Subject: Small gripping cylinder for take-out robots

We build end-of-arm tools for robots that take parts out of injection moulding machines. We need a mini pneumatic cylinder that pushes a pad against a moulding or its sprue. We expect to buy 6,000 a year.

The stroke is 10 mm. It must push with 98 N at 4.9 bar and at least 40 N at 3 bar, and travel outward at about 300 mm/s. The housing must stand 7 bar. There is room for only one 4 x 2.5 mm hose per cylinder. It must be able to leave on either side, and our ports are M5. The pad must draw back within 0.3 s of venting, and also when the air fails, in any position.

Our heaviest pad weighs 62 g. It has a 6 mm square socket, 3 mm deep, and an M4 screw that needs 8 mm of thread. It must stay level within 1.5 degrees, shake no more than 0.2 mm each way at full stroke, and bear a twist of 0.4 N m. It grips every 20 seconds, three shifts a day, and sometimes closes on nothing.

Our clamp plate takes two M4 screws 38 mm apart, side by side. We need 2 mm of adjustment each way along the stroke. The pad's axis is 15.5 mm above the plate and its seat 20 mm ahead of the screws when drawn back.

Please stay within 55 mm wide, 50 mm long when drawn back and 32 mm high, fittings included, and 80 g. It works at 5 to 60 °C.

The maker is a general contract manufacturer with machining, presses, sheet-metal work and plastics moulding, and has regular suppliers for castings, forgings, extrusions, plating, rubber, springs and standard parts.

## Design

**1. What the grip asks for**

Air must push the pad out, and the pad must come back without it. The largest forces are 98 N of grip, 0.4 N m of twist, and the stop at the end of an empty stroke. The grip also tries to tip the housing: 98 N × 15.5 mm = 1.5 N m.

**2. One hose, so a spring brings the rod back**

A double-acting cylinder would save the spring's force, but it needs a second hose and does not open when the air fails. I choose single-acting with a coil spring in front of the piston.

The spring is 0.9 mm wire, 13.5 mm outside, with 5.5 active coils and 41 mm free length. Its rate is 81,500 × 0.9⁴ / (8 × 12.6³ × 5.5) = 0.61 N/mm. Fitted at 19.5 mm it gives 13 N, and at 9.5 mm it gives 19 N. With an estimated 3 N of seal drag and 0.8 N of hanging weight, the return still has a factor of 13 / 3.8 = 3.4 at home. At full stroke the wire sees 1.1 × 8 × 19.1 × 12.6 / (π × 0.9³) = 925 MPa, with 1.1 for the coil's curvature, and about 630 MPa at home. It swings between the two 4,320 times a day; the fatigue life isn't shown, and must be worked out with the spring maker before release.

**3. The bore follows from the force**

The air must supply 98 N of grip, 19 N of spring and an allowance of 8 N for friction: 125 N. At 0.49 MPa that needs 255 mm², which is an 18 mm bore. A 16 mm bore gives 98 N of air and only about 71 N of grip. A 20 mm bore would fit and give the grip a margin, but makes the barrel 2 mm larger.

With 3.5 mm walls the barrel is 25 mm square. On an axis 15.5 mm high it clears the clamp plate by 3 mm.

**4. Keeping the pad level**

A separate guide pin would hold the pad, but finds no room inside: the spring is 11.7 mm inside and the rod takes 8 mm of that. So the rod guides itself. It is 8 mm round with two flats 6 mm apart, and runs in a matching hole in the front cover.

- **Roll:** the hole has 0.08 mm of play across the flats, 0.04 mm per side. On a half-flat of 2.65 mm this allows 0.04 / 2.65 = 0.9 degrees each way.
- **Twist:** 0.4 N m puts 400 × 3 / (2 × 2.65² × 9.7) = 9 MPa on the edge of the guide once it has bedded in.
- **Why not a 7 mm rod:** its half-flat is 1.8 mm, so the pressure more than doubles.
- **Shake:** the piston is the second bearing, with 0.15 mm of play. At full stroke the tip moves 0.04 + 0.115 × 13.5 / 16.8 = 0.13 mm each way.

Since the cover keys the rod, it must not turn itself. Four M2.5 screws clamp it; a retaining ring would leave it the play of its square recess.

**5. Housing and feet**

An extruded profile would need a rear cap with another seal, and its feet would have to be milled to length. At 6,000 a year a die casting is worth its tool. It gives a closed rear wall, two feet and two port bosses in one piece of A380.

The feet are 48 mm across and 3.5 mm thick. Their slots are 38 mm apart and allow 2.5 mm each way. With the screws at the slots' rear ends, tipping asks 1.5 N m / 5.4 mm = 280 N of the two together, against a proof load of about 5,000 N for one M4 of class 8.8.

**6. Piston on the rod**

The piston is acetal, which slides in the greased bore. If the nut clamped it directly, the plastic would creep and the nut would lose its preload. The rod therefore has a steel collar 0.02 mm shorter than the piston's head. The washer lands on the collar: 1 N m on the M4 nut gives about 1,250 N, steel on steel, and the piston is only nipped.

A U-cup seals the piston in the bore, and a 5.5 x 1 O-ring seals it on the collar. The groove ends 3.7 mm ahead of the ports' orifices at home, so their edges do not cut the seal.

**7. Stopping an empty stroke**

If full pressure acted at once, an empty stroke could gather (125 − 16) N × 10 mm = 1.1 J. I put a fixed 0.6 mm orifice in the body behind each port rather than a separate speed controller, which would take room on the tool. In the barb it would be lost as soon as the user fits an ordinary open one; 1.1 J could then strike the cover with √(2 × 1,100 × 6,000) = 3,600 N and break it loose. I estimate 290 mm/s at 3 bar and 400 mm/s at 4.9 bar, with 0.66 m/s at the very end. With 78 g moving, that is ½ × 0.078 × 0.66² = 0.017 J. If skirt and cover yield at an estimated 6 kN/mm, the blow is √(2 × 17 × 6,000) = 450 N. The cover screws' preload is 4 × 0.07 N m / (0.2 × 2.5 mm) = 560 N.

Going out, the piston's skirt meets the cover. Coming home, the rod's stud meets a nitrile damper in the rear wall.

**8. Length**

From the front face rearward, with the rod home:

- cover plate 5 mm and its spigot 3.5 mm
- free travel 10 mm
- piston skirt 6 mm and head 7 mm
- washer, nut and stud end 5 mm
- damper 1.5 mm proud of a 3.5 mm rear wall

Together that is 41.5 mm, and the rod stands out 3.5 mm.

**9. Hose on either side**

Two opposed M5 ports open into the rear chamber, each through its own orifice. One takes an ordinary barb and the other a plug, and they can be exchanged. The port bosses stand 4.3 mm out from the barrel, which leaves 1 mm of wall for the orifice behind the blind thread. The barb ends 27 mm from the axis, 3 mm beyond the feet, so the cylinder is 24 + 27 = 51 mm wide whichever side the hose leaves. There is no cable.

**How each piece is made**

- **Body:** die cast with one slide for the bore; blasted, bored, drilled, tapped and nickel plated. It is parted at axis height, and lower round the feet, so the outside has draft both ways. Impregnation closes pores before plating. The two orifices are drilled after plating, so that neither resin nor nickel narrows them.
- **Cover:** injection moulded acetal with a straight pull. A broach then sizes the rod's guide, which moulding alone would not hold to 0.08 mm.
- **Rod:** C45, turned; all four flats milled in one clamping, then nickel plated.
- **Piston:** turned acetal, with outside, groove and hole cut in one chucking so that they run true.
- **Spring:** coiled with closed ends.
- **Damper and label:** cut from self-adhesive nitrile sheet and PET film.
- **Bought:** screws, nut, washer, seals, gaskets, barb and plug.

**Assembly and service**

1. Stick the damper into the dry rear pocket, then grease the bore.
2. Put piston, seals, washer and nut on the rod; tighten to 1 N m with thread locker.
3. Slide this group in from the front, long flats level.
4. Drop in the spring and press the cover home over the rod.
5. Roll the rod's square tip to both ends of its play, and set the cover so that these lie equally far from level with the feet. Just holding the tip level could leave the cover 0.9 degrees off, and the pad 0.9 + 0.9 = 1.8 degrees. Hold the cover there and tighten its four screws crosswise to 0.07 N m with thread locker.
6. Fit barb and plug with their gaskets, test, and apply the label.

For new piston seals, the four cover screws release the cover, spring, rod and piston through the front.

**Check against the request**

| Target | Verdict |
|---|---|
| 10 mm stroke | Met |
| 98 N at 4.9 bar | 125 − 19 − 8 = 98 N at full stroke, with no margin; to be tested, and if friction takes more than 8 N the bore must grow |
| 40 N at 3 bar | About 50 N by calculation; to be tested |
| 300 mm/s outward | Estimated 290 mm/s at 3 bar, but 400 mm/s at 4.9 bar is a third too fast. Open: the buyer must say at which pressure 300 mm/s holds, and the orifice be sized for it; to be tested |
| Back within 0.3 s, any position | Estimated 0.17 s; to be tested |
| 7 bar | Rear wall, at its thinnest: 1.24 × 0.7 × (8.8 / 2)² = 17 MPa, where A380 yields at about 160 MPa; 178 N on the cover against 560 N of screw preload; to be tested for leaks |
| One hose, either side, M5 | Met |
| Pad level within 1.5 degrees | The rod rolls 0.9 degrees in its guide; the cover's screw holes could add about 1 degree, so the cover is set level at assembly; heat and wear widen the guide, so to be tested hot and worn |
| Shake 0.2 mm | Met, 0.13 mm at full stroke |
| Twist 0.4 N m | 9 MPa on the guide, where acetal yields at about 65 MPa; the cover's hold under its screws is to be tested |
| 62 g pad, empty strokes | 0.017 J and 450 N estimated, against 560 N of preload on the cover; to be tested |
| A grip every 20 s, three shifts | Wear to be tested; the spring's fatigue life to be worked out |
| Pad's square and thread | Met, 6 mm square, 3 mm long, M4 x 8 |
| Clamp plate | Met: 38 mm pitch, 2.5 mm each way, axis at 15.5 mm |
| Pad seat 20 mm ahead | 20 mm nominal; the damper yields a few tenths, which the slots take up and which come off the 0.5 mm between pad and cover; whether the return blow closes that gap is to be worked out, and would call for a stiffer damper |
| 55 x 50 x 32 mm | Met, 51 x 45 x 28.1 mm |
| 80 g | Met, 70 g |
| 5 to 60 °C | Piston keeps about 0.08 mm of play at 60 °C; to be tested |

**Trade-offs I accept, and open points**

- There is no bumper at the outward stop.
- The rod has no seal, so dust can reach the greased guide.
- Not accepted yet: the cover screws' preload is limited by the plastic, and may relax. Below 450 N an empty stroke could lift the cover and let it turn. The loss at 60 °C must be measured; if it is too great, the cover needs metal sleeves round its screws.
- Seal drag is an estimate, and decides how surely the rod returns. It must be measured at 5 °C against the 12 N that the spring has left at home.

design.py (build123d, millimetres) builds the pieces and their assembly, and ends with product, the parts list, where each made piece names the folder of its shop programs. Its other words: bodies: what moves as one, the first standing still; joins: how the copies of a body hold; joints: a tree, each at 0 in the pose drawn; stops: copies that meet at the end of a range; springs: their two ends; order: each copy with the way it comes from, and how far; show: about six seconds of the product at work; stands: false if it is held, hung or bolted down; mounted: what a wall, door or bench holds; part_of: the larger machine; yearly: how many are made in a year; spec: the ratings, loads, sizes and flows of such a product; drives: what moves each axis; tools: tool points with their payload.

FILE: design.py
"""Mini gripper cylinder: single-acting, spring return, non-rotating rod, bore 18, stroke 10."""

from math import isclose, pi, radians, tan

from build123d import *


# Ratings
STROKE = 10
SUPPLY_BAR, PROOF_BAR = 4.9, 7
PUSH_N = 98  # 125 N of air, less 19 N of spring and up to 8 N of friction under full pressure
SPEED = 300  # mm/s outward, set by the port's orifice: about 290 at 3 bar and 400 at full pressure

# Barrel; y runs rearward from its front face
BARREL, BARREL_L, BARREL_R, BARREL_EDGE = 25, 41.5, 4, 0.5
AXIS_Z = 15.5  # the die parts at this height
NOSE_L, NOSE_STEP = 1, 0.08  # the seam where the die's slide ends
BARREL_DRAFT, FOOT_DRAFT, CORE_DRAFT = 0.6, 1.5, 1.5
RECESS, RECESS_R = 22, 2.8
RECESS_ROOT = 0.5  # radius at the recess's floor, cleared by a chamfer on the cover
BOSS_D, BOSS_H, BOSS_DRAFT, BOSS_EDGE, BOSS_ROOT = 10, 4.3, 8, 0.3, 0.3  # the height leaves 1 mm of wall for the orifice
PORT_Y = BARREL_L - 7.5
PORT_X = BARREL / 2 + BOSS_H
ORIFICE_D = 0.6  # behind each port; holds an empty stroke with the heaviest pad under 0.02 J; the rod is home 0.17 s after venting

FOOT_W, FOOT_L, FOOT_T, FOOT_Y = 48, 16, 3.5, 16.5
FOOT_R, FOOT_EDGE, FOOT_ROOT = 1.2, 0.3, 1.2
SLOT_PITCH, SLOT_W, SLOT_CENTRES = 38, 4.5, 5
ARCH_W, ARCH_R, ARCH_TOE = 18, 6.5, 2
ARCH_H = AXIS_Z - BARREL / 2

# ISO metric threads
SCREW_D, SCREW_P = 2.5, 0.45
TOOL_D, TOOL_P, TOOL_DEPTH = 4, 0.7, 8
STUD_D, STUD_P, STUD_THREAD, STUD_CHAMFER = 4, 0.7, 3.9, 0.5
PORT_D, PORT_P = 5, 0.8  # M5 pneumatic port
TAP_LEAD = 1  # the tap runs so far past the tool thread's full depth
SCREW_TAPPED, SCREW_DRILLED, TOOL_DRILLED = 7, 8.4, 11.2  # depths of the blind holes
PORT_TAPPED, PORT_DRILLED = 4.6, 6.2  # for a bottoming tap
DRILL_POINT = 140

# Cover
COVER, COVER_R, COVER_T, COVER_EDGE = 21.4, 2.6, 5, 0.1
MOULD_DRAFT, RIM_DRAFT, MOULD_ROOT = 1, 0.6, 0.3
SCREW_GRID, SCREW_HOLE = 16, 2.9
NOTCH_D, NOTCH_DEPTH, NOTCH_FROM = 5.5, 2.6, 6.1  # screw recesses, open to the corners
POCKET_REACH, POCKET_DEPTH, POCKET_R, SIDE_POCKET_H, COVER_WALL = 8.8, 3, 0.4, 7.8, 2
SPIGOT_L, SPIGOT_PLAY = 3.5, 0.1  # the spigot centres the cover in the running bore
VENT_W, VENT_DEPTH = 2, 0.4  # the spring chamber breathes behind the plate, not through the rod's guide
SLEEVE_D, SLEEVE_L = 10.8, 5  # guides the rod and centres the spring
LEAD_IN = 0.3  # chamfer on bores, spigots and sockets

# Rod
ROD_D, ROD_FLATS, ROD_OUT = 8, 6, 3.5
TIP_L, TIP_CHAMFER, MOUTH_CHAMFER = 3, 0.5, 0.15
GUIDE_PLAY = 0.08  # all along the cover's sized hole: the rod rolls 0.9 degrees each way
FLATS_SPARE = 1  # the flats end so far behind the guide at full stroke, clear of the gate's vestige on the sleeve's end
COLLAR_D, COLLAR_PLAY, PISTON_NIP = 5.5, 0.04, 0.02  # the collar carries the piston and takes the nut's preload

# Bore and piston
BORE, PISTON_PLAY = 18, 0.15  # acetal takes up 0.07 of the play at 60 C
REAR_WALL, CHAMBER_D, CHAMBER_R, OVERRUN = 3.5, 17.6, 1, 1  # air chamber behind the running bore
MOUTH_D, SEAL_LEAD = 19, 20  # the cone that leads the seal's lip into the bore
SKIRT_L, HEAD_T, WELL_D, WELL_ROOT = 6, 7, 14.6, 0.3  # the skirt is the rear bearing and stops the stroke
GROOVE_D, GROOVE_W, GROOVE_ROOT, REAR_LAND = 14, 3.2, 0.2, 1.5  # JIS B 2401 groove P14
SEAL_H, HEEL_D, HEEL_H = 2.8, 17.7, 1.2  # pneumatic U-cup 14 x 18, greased, its lips toward the air
LIP_T, LIP_BEVEL, LIP_BITE = 0.5, 0.2, 0.1  # the lip is 18.6 across when free, and drags about 3 N when vented
STUD_CORD, GLAND_D, GLAND_L = 1, 7, 1.5  # O-ring 5.5 x 1 on the collar, squeeze 23 %
WASHER_HOLE, WASHER_D, WASHER_T = 4.3, 15, 1.5  # M4 mudguard washer
NUT_AF, NUT_T = 7, 3.2  # ISO 4032 M4
DAMPER_D, DAMPER_T, DAMPER_SUNK = 6, 3, 1.5
DAMPER_SEAT, DAMPER_DRAFT = 6.6, 15  # a cast pocket whose flank leads the damper in
SPRING_OD, SPRING_WIRE, SPRING_COILS, SPRING_FREE = 13.5, 0.9, 5.5, 41  # 13 N retracted, 19 N extended; the coil has room to swell in its well

# Bought fittings and screws
HEX_AF, HEX_T, HEX_CHAMFER = 7, 2.5, 15
FITTING_L, UNDERCUT_D, UNDERCUT_L = 4.5, 4.2, 0.7  # the undercut keeps the gasket captive
BARB_L, BARB_TIP, BARB_NECK, BARB_RIDGE, BARB_BORE = 7, 2.8, 3.1, 3.6, 2  # for hose 4 x 2.5
BARB_PITCH, BARB_LAND, BARB_ROOT = 2.5, 0.4, 0.4
GASKET_D, GASKET_FREE, GASKET_T = 7.8, 0.9, 0.7  # squeezed 22 % by a quarter turn past finger tight
SCREW_L, SCREW_HEAD_D, SCREW_HEAD_H, SCREW_KEY, SCREW_SOCKET = 8, 4.5, 2.5, 2, 1.4  # ISO 4762 M2.5 x 8
SOCKET_MOUTH, SOCKET_SINK = 2.5, 30

# Label, blank
LABEL_W, LABEL_L, LABEL_T, LABEL_R, LABEL_Y = 15, 10, 0.1, 1, 34.5

# Stations along y, retracted
FLOOR_Y = BARREL_L - REAR_WALL
SPIGOT_END_Y = COVER_T + SPIGOT_L
MOUTH_END_Y = COVER_T + (MOUTH_D - BORE) / 2 / tan(radians(SEAL_LEAD))
SKIRT_Y = SPIGOT_END_Y + STROKE
SHOULDER_Y = SKIRT_Y + SKIRT_L
CROWN_Y = SHOULDER_Y + HEAD_T
WASHER_Y = CROWN_Y - PISTON_NIP
BORE_END_Y = CROWN_Y + OVERRUN
DAMPER_Y = FLOOR_Y + DAMPER_SUNK - DAMPER_T
PISTON_D, PISTON_L = BORE - PISTON_PLAY, SKIRT_L + HEAD_T
GROOVE_Z = PISTON_L - REAR_LAND - GROOVE_W / 2
GUIDE_L = COVER_T + SLEEVE_L
FLATS_L = ROD_OUT + GUIDE_L + STROKE + FLATS_SPARE
SHANK_L, COLLAR_END, ROD_L = ROD_OUT + SHOULDER_Y, ROD_OUT + WASHER_Y, ROD_OUT + DAMPER_Y
SPRING_L = SHOULDER_Y - COVER_T
SCREW_SPOTS = [(u * SCREW_GRID / 2, v * SCREW_GRID / 2) for u, v in ((-1, 1), (1, 1), (1, -1), (-1, -1))]

ON_FLOOR = (Align.CENTER, Align.CENTER, Align.MIN)
HANGING = (Align.CENTER, Align.CENTER, Align.MAX)


def slope(angle):
    return tan(radians(angle))


def point_length(d):
    """Height of a drill's cone."""
    return d / 2 / slope(DRILL_POINT / 2)


def station(y):
    """The plane across the cylinder's axis at y; its z points to the rear."""
    return Plane((0, y, AXIS_Z), x_dir=(1, 0, 0), z_dir=(0, 1, 0))


def port_face(side):
    """The face of the left (-1) or right (1) port boss; its z points outward, its x up."""
    return Plane((side * PORT_X, PORT_Y, AXIS_Z), x_dir=(0, 0, 1), z_dir=(side, 0, 0))


def half_section(*points):
    """A section of (radius, z) points, to revolve about z."""
    with BuildSketch(Plane.XZ) as section:
        with BuildLine():
            Polyline(*points, close=True)
        make_face()
    return section.sketch


def double_flat(grow=0):
    """The rod's section, larger all round by grow."""
    with BuildSketch() as section:
        Circle(ROD_D / 2 + grow)
        Rectangle(2 * ROD_D, ROD_FLATS + 2 * grow, mode=Mode.INTERSECT)
    return section.sketch


def circles_at(part, z):
    """The closed edges at that height, smallest first."""
    return part.edges().filter_by(lambda e: e.is_closed and isclose(e.center().Z, z, abs_tol=1e-4)).sort_by(SortBy.LENGTH)


def tapped_hole(d, pitch, tapped, drilled):
    """The room of a blind tapped hole with a chamfered mouth, from z = 0 upward."""
    core = d - pitch
    with BuildPart() as hole:
        revolve(half_section((0, 0), (d / 2 + MOUTH_CHAMFER, 0), (d / 2, MOUTH_CHAMFER), (d / 2, tapped), (core / 2, tapped),
                             (core / 2, drilled), (0, drilled + point_length(core))), Axis.Z)
    return hole.part


def barrel_half(inset=0):
    """The barrel's section above the parting."""
    with BuildSketch(Plane.XZ) as section:
        with Locations((0, AXIS_Z)):
            Trapezoid(BARREL - 2 * inset, BARREL / 2 - inset, 90 - BARREL_DRAFT, align=(Align.CENTER, Align.MIN))
        fillet(section.vertices().group_by(Axis.Y)[-1], BARREL_R - inset)
    return section.sketch


def barrel_block():
    """The square barrel, drafted both ways from the parting."""
    nose, main = barrel_half(NOSE_STEP), Pos(Y=NOSE_L) * barrel_half()
    with BuildPart() as barrel:
        extrude(nose, -NOSE_L)
        extrude(main, NOSE_L - BARREL_L)
        with BuildSketch(Plane.YZ):
            with Locations((BARREL_L, AXIS_Z)):
                Polygon((0, 0), (0, BARREL), (-BARREL * slope(BARREL_DRAFT), BARREL), align=None)
        extrude(amount=BARREL, both=True, mode=Mode.SUBTRACT)
        ends = barrel.faces().sort_by(Axis.Y)
        fillet([e for e in ends[0].edges() + ends[-1].edges() if e.center().Z > AXIS_Z + BARREL_EDGE], BARREL_EDGE)
        mirror(about=Plane.XY.offset(AXIS_Z))
    return barrel.part


def foot_outline(height):
    """The feet's plan, drafted from the mounting face up to that height."""
    lean = (FOOT_T - FOOT_EDGE) * slope(FOOT_DRAFT)
    with BuildPart() as prism:
        with BuildSketch():
            with Locations((0, FOOT_Y)):
                RectangleRounded(FOOT_W - 2 * lean, FOOT_L - 2 * lean, FOOT_R)
        extrude(amount=height)
        draft(prism.faces().filter_by(Plane.XY, reverse=True), Plane.XY, -FOOT_DRAFT)
    return prism.part


def feet_block():
    """Both feet, with the webs that run up into the barrel's sides."""
    plate, column = foot_outline(FOOT_T), foot_outline(AXIS_Z)
    web = BARREL / 2 + (AXIS_Z - FOOT_T) * slope(BARREL_DRAFT)
    toe = web + FOOT_ROOT + FOOT_EDGE
    flank = (ARCH_R**2 - (ARCH_R - ARCH_H) ** 2) ** 0.5
    with BuildPart() as webs:
        with BuildSketch(Plane.XZ) as section:
            Polygon((0, 0), (toe, 0), (toe, FOOT_T), (web, FOOT_T), (BARREL / 2, AXIS_Z), (0, AXIS_Z), align=None)
            fillet(section.vertices().sort_by_distance((web, FOOT_T))[0], FOOT_ROOT)
            mirror(about=Plane.YZ)
        extrude(amount=-BARREL_L)
        add(column, mode=Mode.INTERSECT)
    with BuildPart() as feet:
        add(plate)
        fillet(feet.edges().group_by(Axis.Z)[-1], FOOT_EDGE)
        add(webs.part)
        # Arch between the feet
        with BuildSketch(Plane.XZ):
            with Locations((0, ARCH_H - ARCH_R)):
                SlotCenterToCenter(ARCH_W - 2 * flank, 2 * ARCH_R)
        extrude(amount=-BARREL_L, mode=Mode.SUBTRACT)
        fillet(feet.edges().filter_by(Axis.Y).group_by(Axis.Z)[0].filter_by_position(Axis.X, -ARCH_W, ARCH_W), ARCH_TOE)
        # Mounting slots
        with BuildSketch(Plane.XY.offset(FOOT_T)):
            with Locations((-SLOT_PITCH / 2, FOOT_Y), (SLOT_PITCH / 2, FOOT_Y)):
                SlotCenterToCenter(SLOT_CENTRES, SLOT_W + 2 * FOOT_T * slope(CORE_DRAFT), rotation=90)
        extrude(amount=-FOOT_T, taper=CORE_DRAFT, mode=Mode.SUBTRACT)
        fillet(feet.edges(Select.LAST).group_by(Axis.Z)[-1], FOOT_EDGE)
    return feet.part


def body_outside():
    """Barrel, feet and port bosses, solid."""
    barrel, feet = barrel_block(), feet_block()
    with BuildPart() as boss:
        Cone(BOSS_D / 2 + BOSS_H * slope(BOSS_DRAFT), BOSS_D / 2 - BOSS_H * slope(BOSS_DRAFT), 2 * BOSS_H, align=HANGING)
        fillet(boss.edges().sort_by(Axis.Z)[-1], BOSS_EDGE)
    with BuildPart() as outside:
        add(barrel)
        add(feet)
        with Locations(port_face(-1), port_face(1)):
            add(boss.part)
        fillet(outside.edges(Select.NEW), BOSS_ROOT)
    return outside.part


def cover_recess():
    """The room inside the body's rim."""
    with BuildPart() as recess:
        with BuildSketch(station(0)):
            RectangleRounded(RECESS, RECESS, RECESS_R)
        extrude(amount=COVER_T, taper=CORE_DRAFT)
        fillet(recess.edges().group_by(Axis.Y)[-1], RECESS_ROOT)
    return recess.part


def damper_pocket():
    """The room of the cast pocket in the rear wall, run on into the air chamber"""
    with BuildPart() as pocket:
        with Locations(station(FLOOR_Y + DAMPER_SUNK)):
            Cone(DAMPER_SEAT / 2 + DAMPER_T * slope(DAMPER_DRAFT), DAMPER_SEAT / 2, DAMPER_T, align=HANGING)
        fillet(pocket.edges().sort_by(Axis.Y)[-1], MOULD_ROOT)
    return pocket.part


def make_body():
    outside, recess, pocket = body_outside(), cover_recess(), damper_pocket()
    screw_hole = tapped_hole(SCREW_D, SCREW_P, SCREW_TAPPED, SCREW_DRILLED)
    port_hole = tapped_hole(PORT_D, PORT_P, PORT_TAPPED, PORT_DRILLED)
    # Lead-in, running bore and air chamber
    with BuildPart() as room:
        revolve(half_section((0, COVER_T), (MOUTH_D / 2, COVER_T), (BORE / 2, MOUTH_END_Y), (BORE / 2, BORE_END_Y),
                             (CHAMBER_D / 2, BORE_END_Y), (CHAMBER_D / 2, FLOOR_Y), (0, FLOOR_Y)), Axis.Z)
        fillet(room.edges().filter_by(GeomType.CIRCLE).sort_by(Axis.Z)[-1], CHAMBER_R)
    with BuildPart() as body:
        add(outside)
        add([recess, pocket], mode=Mode.SUBTRACT)
        with Locations(station(0)):
            add(room.part, mode=Mode.SUBTRACT)
        with Locations(station(COVER_T)), Locations(*SCREW_SPOTS):
            add(screw_hole, mode=Mode.SUBTRACT)
        # Two opposed ports, each with an orifice into the air chamber
        with Locations(-port_face(-1), -port_face(1)):
            add(port_hole, mode=Mode.SUBTRACT)
        with BuildSketch(port_face(1)):
            Circle(ORIFICE_D / 2)
        extrude(amount=-2 * PORT_X, mode=Mode.SUBTRACT)
    return body.part


def cover_pockets():
    """Four pockets that leave one wall round the rod hole and the screw recesses."""
    inner = ROD_FLATS / 2 + COVER_WALL
    with BuildPart() as pockets:
        with BuildSketch() as mouths:
            Rectangle(2 * POCKET_REACH, SIDE_POCKET_H)
            Circle(ROD_D / 2 + COVER_WALL, mode=Mode.SUBTRACT)
            with GridLocations(0, POCKET_REACH + inner, 1, 2):
                Rectangle(SCREW_GRID, POCKET_REACH - inner)
            with Locations(*SCREW_SPOTS):
                Circle(NOTCH_D / 2 + COVER_WALL, mode=Mode.SUBTRACT)
            fillet(mouths.vertices(), POCKET_R)
        for pocket in extrude(amount=POCKET_DEPTH, mode=Mode.PRIVATE).solids():
            add(pocket.draft(pocket.faces().filter_by(Plane.XY, reverse=True), Plane.XY, MOULD_DRAFT))
        fillet(pockets.edges().group_by(Axis.Z)[-1], MOULD_ROOT)
    return pockets.part


def guide_mouth():
    """The room of the lead-in at the sleeve's end"""
    mouth = -Plane.XY.offset(GUIDE_L) * double_flat(GUIDE_PLAY / 2 + LEAD_IN)
    with BuildPart() as funnel:
        extrude(mouth, 2 * LEAD_IN, taper=45)
    return funnel.part


def cover_blank():
    """The cover without the rod's guide; z = 0 is the outer face."""
    pockets = cover_pockets()
    lean = (COVER_T - NOTCH_DEPTH) * slope(RIM_DRAFT)
    with BuildPart() as cover:
        # Plate under the screw heads
        with BuildSketch(-Plane.XY.offset(COVER_T)):
            RectangleRounded(COVER, COVER, COVER_R)
        extrude(amount=COVER_T - NOTCH_DEPTH, taper=RIM_DRAFT)
        chamfer(cover.edges().group_by(Axis.Z)[-1], RECESS_ROOT)
        # Raised face between the screw recesses
        with BuildSketch(-Plane.XY.offset(NOTCH_DEPTH)) as face:
            Rectangle(COVER - 2 * lean, COVER - 2 * lean)
            with Locations(*SCREW_SPOTS):
                Circle(NOTCH_D / 2, mode=Mode.SUBTRACT)
            with GridLocations(2 * NOTCH_FROM + NOTCH_D, 2 * NOTCH_FROM + NOTCH_D, 2, 2):
                Rectangle(NOTCH_D, NOTCH_D, mode=Mode.SUBTRACT)
            fillet(face.vertices(), MOULD_ROOT)
        extrude(amount=NOTCH_DEPTH, taper=RIM_DRAFT)
        add(pockets, mode=Mode.SUBTRACT)
        chamfer(cover.faces().sort_by(Axis.Z)[0].edges(), COVER_EDGE)
        # Guide sleeve and spigot ring, with the spring's seat between them
        sleeve, spigot, well = SLEEVE_D / 2, (BORE - SPIGOT_PLAY) / 2, WELL_D / 2
        revolve(half_section((well, COVER_T), (spigot, COVER_T), (spigot, SPIGOT_END_Y), (well + SPIGOT_L * slope(MOULD_DRAFT), SPIGOT_END_Y)), Axis.Z)
        chamfer(cover.edges().group_by(Axis.Z)[-1].sort_by(SortBy.LENGTH)[-1], LEAD_IN)
        with Locations((0, 0, COVER_T)):
            Cone(sleeve, sleeve - SLEEVE_L * slope(MOULD_DRAFT), SLEEVE_L, align=ON_FLOOR)
        chamfer(cover.edges().sort_by(Axis.Z)[-1], LEAD_IN)
        fillet(circles_at(cover, COVER_T), MOULD_ROOT)
        # Vent through the spigot to the plate's lower edge
        with BuildSketch(Plane.XZ.offset(MOULD_ROOT - well)):
            with Locations((0, COVER_T - VENT_DEPTH)):
                Trapezoid(VENT_W, SPIGOT_L + VENT_DEPTH, 90 + MOULD_DRAFT, align=(Align.CENTER, Align.MIN))
        extrude(amount=-COVER / 2, mode=Mode.SUBTRACT)
        with Locations(*SCREW_SPOTS):
            Cylinder(SCREW_HOLE / 2, COVER_T, align=ON_FLOOR, mode=Mode.SUBTRACT)
    return cover.part


def make_cover():
    blank, section, mouth = cover_blank(), double_flat(GUIDE_PLAY / 2), guide_mouth()
    with BuildPart() as cover:
        add(blank)
        extrude(section, GUIDE_L, mode=Mode.SUBTRACT)
        add(mouth, mode=Mode.SUBTRACT)
    return cover.part


def make_rod():
    """z = 0 is the tool face."""
    tool_hole = tapped_hole(TOOL_D, TOOL_P, TOOL_DEPTH + TAP_LEAD, TOOL_DRILLED)
    r, collar, stud = ROD_D / 2, (COLLAR_D - COLLAR_PLAY) / 2, STUD_D / 2
    with BuildPart() as rod:
        # The shank ends in a round shoulder, a collar and a stud
        revolve(half_section((0, 0), (r - TIP_CHAMFER, 0), (r, TIP_CHAMFER), (r, SHANK_L - MOUTH_CHAMFER), (r - MOUTH_CHAMFER, SHANK_L),
                             (collar, SHANK_L), (collar, COLLAR_END - LEAD_IN), (collar - LEAD_IN * slope(SEAL_LEAD), COLLAR_END), (stud, COLLAR_END),
                             (stud, ROD_L - STUD_CHAMFER), (stud - STUD_CHAMFER, ROD_L), (0, ROD_L)), Axis.Z)
        # Two long flats that run in the guide, and two more that square the tip
        with GridLocations(0, ROD_FLATS + ROD_D, 1, 2):
            Box(ROD_D, ROD_D, FLATS_L, align=ON_FLOOR, mode=Mode.SUBTRACT)
        with GridLocations(ROD_FLATS + ROD_D, 0, 2, 1):
            Box(ROD_D, ROD_D, TIP_L, align=ON_FLOOR, mode=Mode.SUBTRACT)
        add(tool_hole, mode=Mode.SUBTRACT)
    return rod.part


def make_piston():
    """z = 0 is the skirt's end"""
    r, well, hole, gland, ease = PISTON_D / 2, WELL_D / 2, COLLAR_D / 2, GLAND_D / 2, LEAD_IN * slope(SEAL_LEAD)
    with BuildPart() as piston:
        revolve(half_section((well, 0), (r - ease, 0), (r, LEAD_IN), (r, PISTON_L), (gland, PISTON_L), (gland, PISTON_L - GLAND_L),
                             (hole, PISTON_L - GLAND_L), (hole, SKIRT_L + LEAD_IN), (hole + ease, SKIRT_L), (well, SKIRT_L)), Axis.Z)
        chamfer(circles_at(piston, PISTON_L), LEAD_IN)
        fillet(circles_at(piston, SKIRT_L)[-1], WELL_ROOT)
        # Seal groove
        with BuildSketch(Plane.XZ):
            with Locations((GROOVE_D / 2, GROOVE_Z)):
                RectangleRounded(BORE - GROOVE_D, GROOVE_W, GROOVE_ROOT, align=(Align.MIN, Align.CENTER))
        revolve(axis=Axis.Z, mode=Mode.SUBTRACT)
    return piston.part


def ring(outer, inner, length):
    with BuildPart() as tube:
        with BuildSketch():
            Circle(outer / 2)
            Circle(inner / 2, mode=Mode.SUBTRACT)
        extrude(amount=length)
    return tube.part


def make_washer():
    return ring(WASHER_D, WASHER_HOLE, WASHER_T)


def make_spring():
    return ring(SPRING_OD, SPRING_OD - 2 * SPRING_WIRE, SPRING_L)


def make_gasket():
    # At its free thickness
    return ring(GASKET_D, UNDERCUT_D, GASKET_FREE)


def make_damper():
    with BuildPart() as damper:
        Cylinder(DAMPER_D / 2, DAMPER_T, align=ON_FLOOR)
    return damper.part


def make_label():
    with BuildPart() as label:
        with BuildSketch():
            RectangleRounded(LABEL_W, LABEL_L, LABEL_R)
        extrude(amount=LABEL_T)
    return label.part


def make_piston_seal():
    # z = 0 is the heel; the lips are bent in as fitted, and only their edges are left unflattened
    inner, outer, lip_in, lip_out, edge = GROOVE_D / 2, HEEL_D / 2, GROOVE_D / 2 - LIP_BITE, BORE / 2 + LIP_BITE, SEAL_H - LIP_BEVEL
    with BuildPart() as seal:
        revolve(half_section((inner, 0), (outer, 0), (outer, HEEL_H), (lip_out, edge), (lip_out - LIP_T, SEAL_H), (outer - LIP_T, HEEL_H),
                             (inner + LIP_T, HEEL_H), (lip_in + LIP_T, SEAL_H), (lip_in, edge), (inner, HEEL_H)), Axis.Z)
    return seal.part


def make_stud_seal():
    with BuildPart() as seal:
        Torus((COLLAR_D + STUD_CORD) / 2, STUD_CORD / 2)
    return seal.part


def hexagon(across, height, angle):
    """A hexagon on z = 0 whose corners are turned off at both faces."""
    r = across / 2
    drop = r / 2 * slope(angle)
    with BuildPart() as prism:
        with BuildSketch():
            RegularPolygon(r, 6, major_radius=False)
        extrude(amount=height)
        revolve(half_section((0, 0), (r - 0.05, 0), (1.5 * r, drop), (1.5 * r, height - drop), (r - 0.05, height), (0, height)), Axis.Z, mode=Mode.INTERSECT)
    return prism.part


def make_nut():
    blank = hexagon(NUT_AF, NUT_T, 30)
    with BuildPart() as nut:
        add(blank)
        Hole(STUD_D / 2)
    return nut.part


def make_plug():
    """z = 0 bears on the gasket; the M5 thread points to -z."""
    head, r = hexagon(HEX_AF, HEX_T, HEX_CHAMFER), PORT_D / 2
    with BuildPart() as plug:
        add(head)
        revolve(half_section((0, 0), (UNDERCUT_D / 2, 0), (UNDERCUT_D / 2, -UNDERCUT_L), (r, -UNDERCUT_L), (r, PORT_P / 2 - FITTING_L),
                             (r - PORT_P / 2, -FITTING_L), (0, -FITTING_L)), Axis.Z)
    return plug.part


def make_barb():
    """The plug's hexagon and thread, with a stem of two cones and an open passage."""
    base, tip = make_plug(), HEX_T + BARB_L
    stem = [(0, tip), (BARB_TIP / 2, tip)]
    for z in (tip - BARB_PITCH, tip - 2 * BARB_PITCH):
        stem += [(BARB_RIDGE / 2, z + BARB_LAND), (BARB_RIDGE / 2, z), (BARB_NECK / 2, z)]
    with BuildPart() as barb:
        add(base)
        revolve(half_section(*stem, (BARB_NECK / 2, HEX_T), (0, HEX_T)), Axis.Z)
        fillet(circles_at(barb, HEX_T)[0], BARB_ROOT)
        Hole(BARB_BORE / 2)
    return barb.part


def make_screw():
    with BuildPart() as screw:
        Cylinder(SCREW_HEAD_D / 2, SCREW_HEAD_H, align=ON_FLOOR)
        fillet(screw.edges().sort_by(Axis.Z)[-1], LEAD_IN)
        Cylinder(SCREW_D / 2, SCREW_L, align=HANGING)
        chamfer(screw.edges().sort_by(Axis.Z)[0], LEAD_IN)
        with BuildSketch(Plane.XY.offset(SCREW_HEAD_H)):
            RegularPolygon(SCREW_KEY / 2, 6, major_radius=False, rotation=30)
        extrude(amount=-SCREW_SOCKET, mode=Mode.SUBTRACT)
        with Locations((0, 0, SCREW_HEAD_H)):
            Cone(0, SOCKET_MOUTH / 2, SOCKET_MOUTH / 2 * slope(SOCKET_SINK), align=HANGING, mode=Mode.SUBTRACT)
    return screw.part


if __name__ == "__main__":
    screw, gasket = make_screw(), make_gasket()
    assembly = Compound(children=[
        Location() * make_body(),  # Body-1
        Location(station(0)) * make_cover(),  # Cover-1
        *[Location((x, NOTCH_DEPTH, AXIS_Z + z), (90, 0, 0)) * screw for x, z in SCREW_SPOTS],  # Cover screw
        Location(station(-ROD_OUT)) * make_rod(),  # Rod-1
        Location(station(SKIRT_Y)) * make_piston(),  # Piston-1
        Location(station(SKIRT_Y + GROOVE_Z - SEAL_H / 2)) * make_piston_seal(),  # Piston seal-1
        Location(station(CROWN_Y - GLAND_L + STUD_CORD / 2)) * make_stud_seal(),  # Stud seal-1
        Location(station(WASHER_Y)) * make_washer(),  # Backing washer-1
        Location(station(WASHER_Y + WASHER_T)) * make_nut(),  # Nut-1
        Location(station(COVER_T)) * make_spring(),  # Return spring-1
        Location(station(DAMPER_Y)) * make_damper(),  # Damper-1
        *[Location(port_face(side).offset((GASKET_T - GASKET_FREE) / 2)) * gasket for side in (-1, 1)],  # Port gasket
        Location(port_face(-1).offset(GASKET_T)) * make_barb(),  # Hose barb-1
        Location(port_face(1).offset(GASKET_T)) * make_plug(),  # Port plug-1
        Location((0, LABEL_Y, AXIS_Z + BARREL / 2)) * make_label(),  # Label-1
    ])

FRONT, REAR, LEFT, RIGHT = [0, -1, 0], [0, 1, 0], [-1, 0, 0], [1, 0, 0]
COVER_SCREWS = [f"Cover screw-{n + 1}" for n in range(len(SCREW_SPOTS))]
TOOL_POINT = [0, -ROD_OUT, AXIS_Z]
PORT_THREAD = [{"male": True, "d": PORT_D, "pitch": PORT_P, "from": [0, 0, -UNDERCUT_L], "to": [0, 0, -FITTING_L]}]

product = {
    "name": "Mini pneumatic gripper cylinder, 10 mm stroke",
    "yearly": 6000,
    "pieces": {
        "Body": {"folder": "body", "material": "aluminium A380", "finish": "#aca496 matt nickel"},
        "Cover": {"folder": "cover", "material": "acetal (POM)", "finish": "#706d6e plastic"},
        "Rod": {"folder": "rod", "material": "steel C45", "finish": "#b3a08b nickel"},
        "Piston": {"folder": "piston", "material": "acetal (POM)", "finish": "white plastic"},
        "Return spring": {"folder": "spring", "material": "spring steel", "finish": "spring steel"},  # SWP-B piano wire, stress relieved and greased
        "Damper": {"folder": "damper", "material": "rubber NBR", "finish": "black rubber"},
        "Label": {"folder": "label", "material": "PET", "finish": "#ffffff plastic"},
        # Screws at 0.07 N m keep the acetal at 15 MPa; the nut, at 1 N m, clamps the washer on the rod's steel collar
        "Cover screw": {"bought": "ISO4762 M2.5x8", "finish": "zinc steel"},
        "Nut": {"bought": "ISO4032 M4", "finish": "zinc steel"},
        "Backing washer": {"bought": f"mudguard washer {WASHER_HOLE} x {WASHER_D} x {WASHER_T}", "material": "steel DC01", "finish": "zinc steel", "grams": 1.9},
        "Piston seal": {"bought": f"pneumatic U-cup lip seal {GROOVE_D} x {BORE} x {SEAL_H}, NBR 70 Shore A", "material": "rubber NBR", "finish": "black rubber", "grams": 0.2},
        "Stud seal": {"bought": f"ORING {COLLAR_D}x{STUD_CORD}", "material": "rubber NBR"},
        # Nitrile on a thin stainless core
        "Port gasket": {"bought": "gasket for M5 miniature fittings, NBR", "material": "rubber NBR", "finish": "black rubber", "grams": 0.05},
        "Hose barb": {"bought": "miniature barb fitting M5 for hose 4 x 2.5", "material": "brass C360", "finish": "#c8bdab nickel", "grams": 1.7, "threads": PORT_THREAD},
        "Port plug": {"bought": "miniature hexagon plug M5", "material": "brass C360", "finish": "#c8bdab nickel", "grams": 1.6, "threads": PORT_THREAD},
    },
    "bodies": {
        "barrel": ["Body-1"],
        "rod": ["Rod-1", "Piston-1", "Piston seal-1", "Stud seal-1", "Backing washer-1", "Nut-1"],
    },
    "joins": [
        ["Damper-1", "Body-1", "glue"],  # self-adhesive, stuck in before the bore is greased
        ["Label-1", "Body-1", "glue"],
        # Thread locker, which a key undoes
        ["Nut-1", "Rod-1", "glue"],
        *[[name, "Body-1", "glue"] for name in COVER_SCREWS],
    ],
    "joints": [{"name": "stroke", "type": "slide", "on": "barrel", "moves": "rod", "at": [0, COVER_T, AXIS_Z], "axis": FRONT, "range": [0, STROKE]}],
    "stops": [
        {"joint": "stroke", "at": 0, "between": ["Rod-1", "Damper-1"]},
        {"joint": "stroke", "at": STROKE, "between": ["Piston-1", "Cover-1"]},
    ],
    "springs": [{"copy": "Return spring-1", "from": ["barrel", [0, COVER_T, AXIS_Z]], "to": ["rod", [0, SHOULDER_Y, AXIS_Z]]}],
    # Supply: air at 3 to 4.9 bar from the robot's 3/2 valve, by a 4 mm hose to the barb. There is nothing electric.
    # The rating holds outward only: the spring alone brings the rod back, with 19 to 13 N
    "drives": [{"joint": "stroke", "by": ["Body-1", "Piston-1"], "rated": PUSH_N, "peak": PUSH_N, "speed": SPEED, "brake": False}],
    "tools": [{"on": "Rod-1", "at": TOOL_POINT, "payload_kg": 0.062}],
    "order": [
        {"put": ["Body-1"]},
        {"put": ["Damper-1"], "from": FRONT, "travel": 42},
        {"group": "plunger", "steps": [
            {"put": ["Rod-1"]},
            {"put": ["Piston-1"], "from": REAR, "travel": 22},
            {"put": ["Piston seal-1"], "from": REAR, "travel": 25},
            {"put": ["Stud seal-1"], "from": REAR, "travel": 28},
            {"put": ["Backing washer-1"], "from": REAR, "travel": 30},
            {"put": ["Nut-1"], "from": REAR, "travel": 34},
        ]},
        {"put": ["@plunger"], "from": FRONT, "travel": 80},
        {"put": ["Return spring-1"], "from": FRONT, "travel": 105},
        {"put": ["Cover-1"], "from": FRONT, "travel": 115},
        {"put": COVER_SCREWS, "from": FRONT, "travel": 130},
        {"group": "barb", "steps": [{"put": ["Hose barb-1"]}, {"put": ["Port gasket-1"], "from": RIGHT, "travel": 7}]},
        {"put": ["@barb"], "from": LEFT, "travel": 15},
        {"group": "plug", "steps": [{"put": ["Port plug-1"]}, {"put": ["Port gasket-2"], "from": LEFT, "travel": 7}]},
        {"put": ["@plug"], "from": RIGHT, "travel": 15},
        {"put": ["Label-1"], "from": [0, 0, 1], "travel": 10},
    ],
    "show": [{"move": {"stroke": at}, "seconds": seconds} for at, seconds in ((STROKE, 0.8), (STROKE, 0.8), (0, 1), (0, 0.4)) * 2],
    "stands": False,
    "mounted": ["Body-1"],
    "part_of": "gripper of a take-out robot",
    "spec": {
        "size": [FOOT_W / 2 + PORT_X + GASKET_T + HEX_T + BARB_L, BARREL_L + ROD_OUT, AXIS_Z + BARREL / 2],
        "grams": 70,
        "mates": [["Rod-1", "M4"], ["Body-1", "M5"], ["Body-1", f"holes {SLOT_PITCH}"]],
        "work": [{"drive": "stroke", "by": "fluid", "out": "stroke", "travel": STROKE, "newtons": PUSH_N, "rated": round(SUPPLY_BAR / 10 * pi * BORE**2 / 4)}],
        "loads": [{"in": "Body-1", "bar": PROOF_BAR}, {"on": "Rod-1", "newtons": PUSH_N, "way": REAR, "at": TOOL_POINT}],
        # The air ends in the chamber behind the piston, and leaves by the barb again
        "flows": [{"of": "air", "bar": SUPPLY_BAR, "in": [-(PORT_X + HEX_T + BARB_L), PORT_Y, AXIS_Z], "out": [0, DAMPER_Y, AXIS_Z + BORE / 3], "bore": ORIFICE_D}],
    },
}
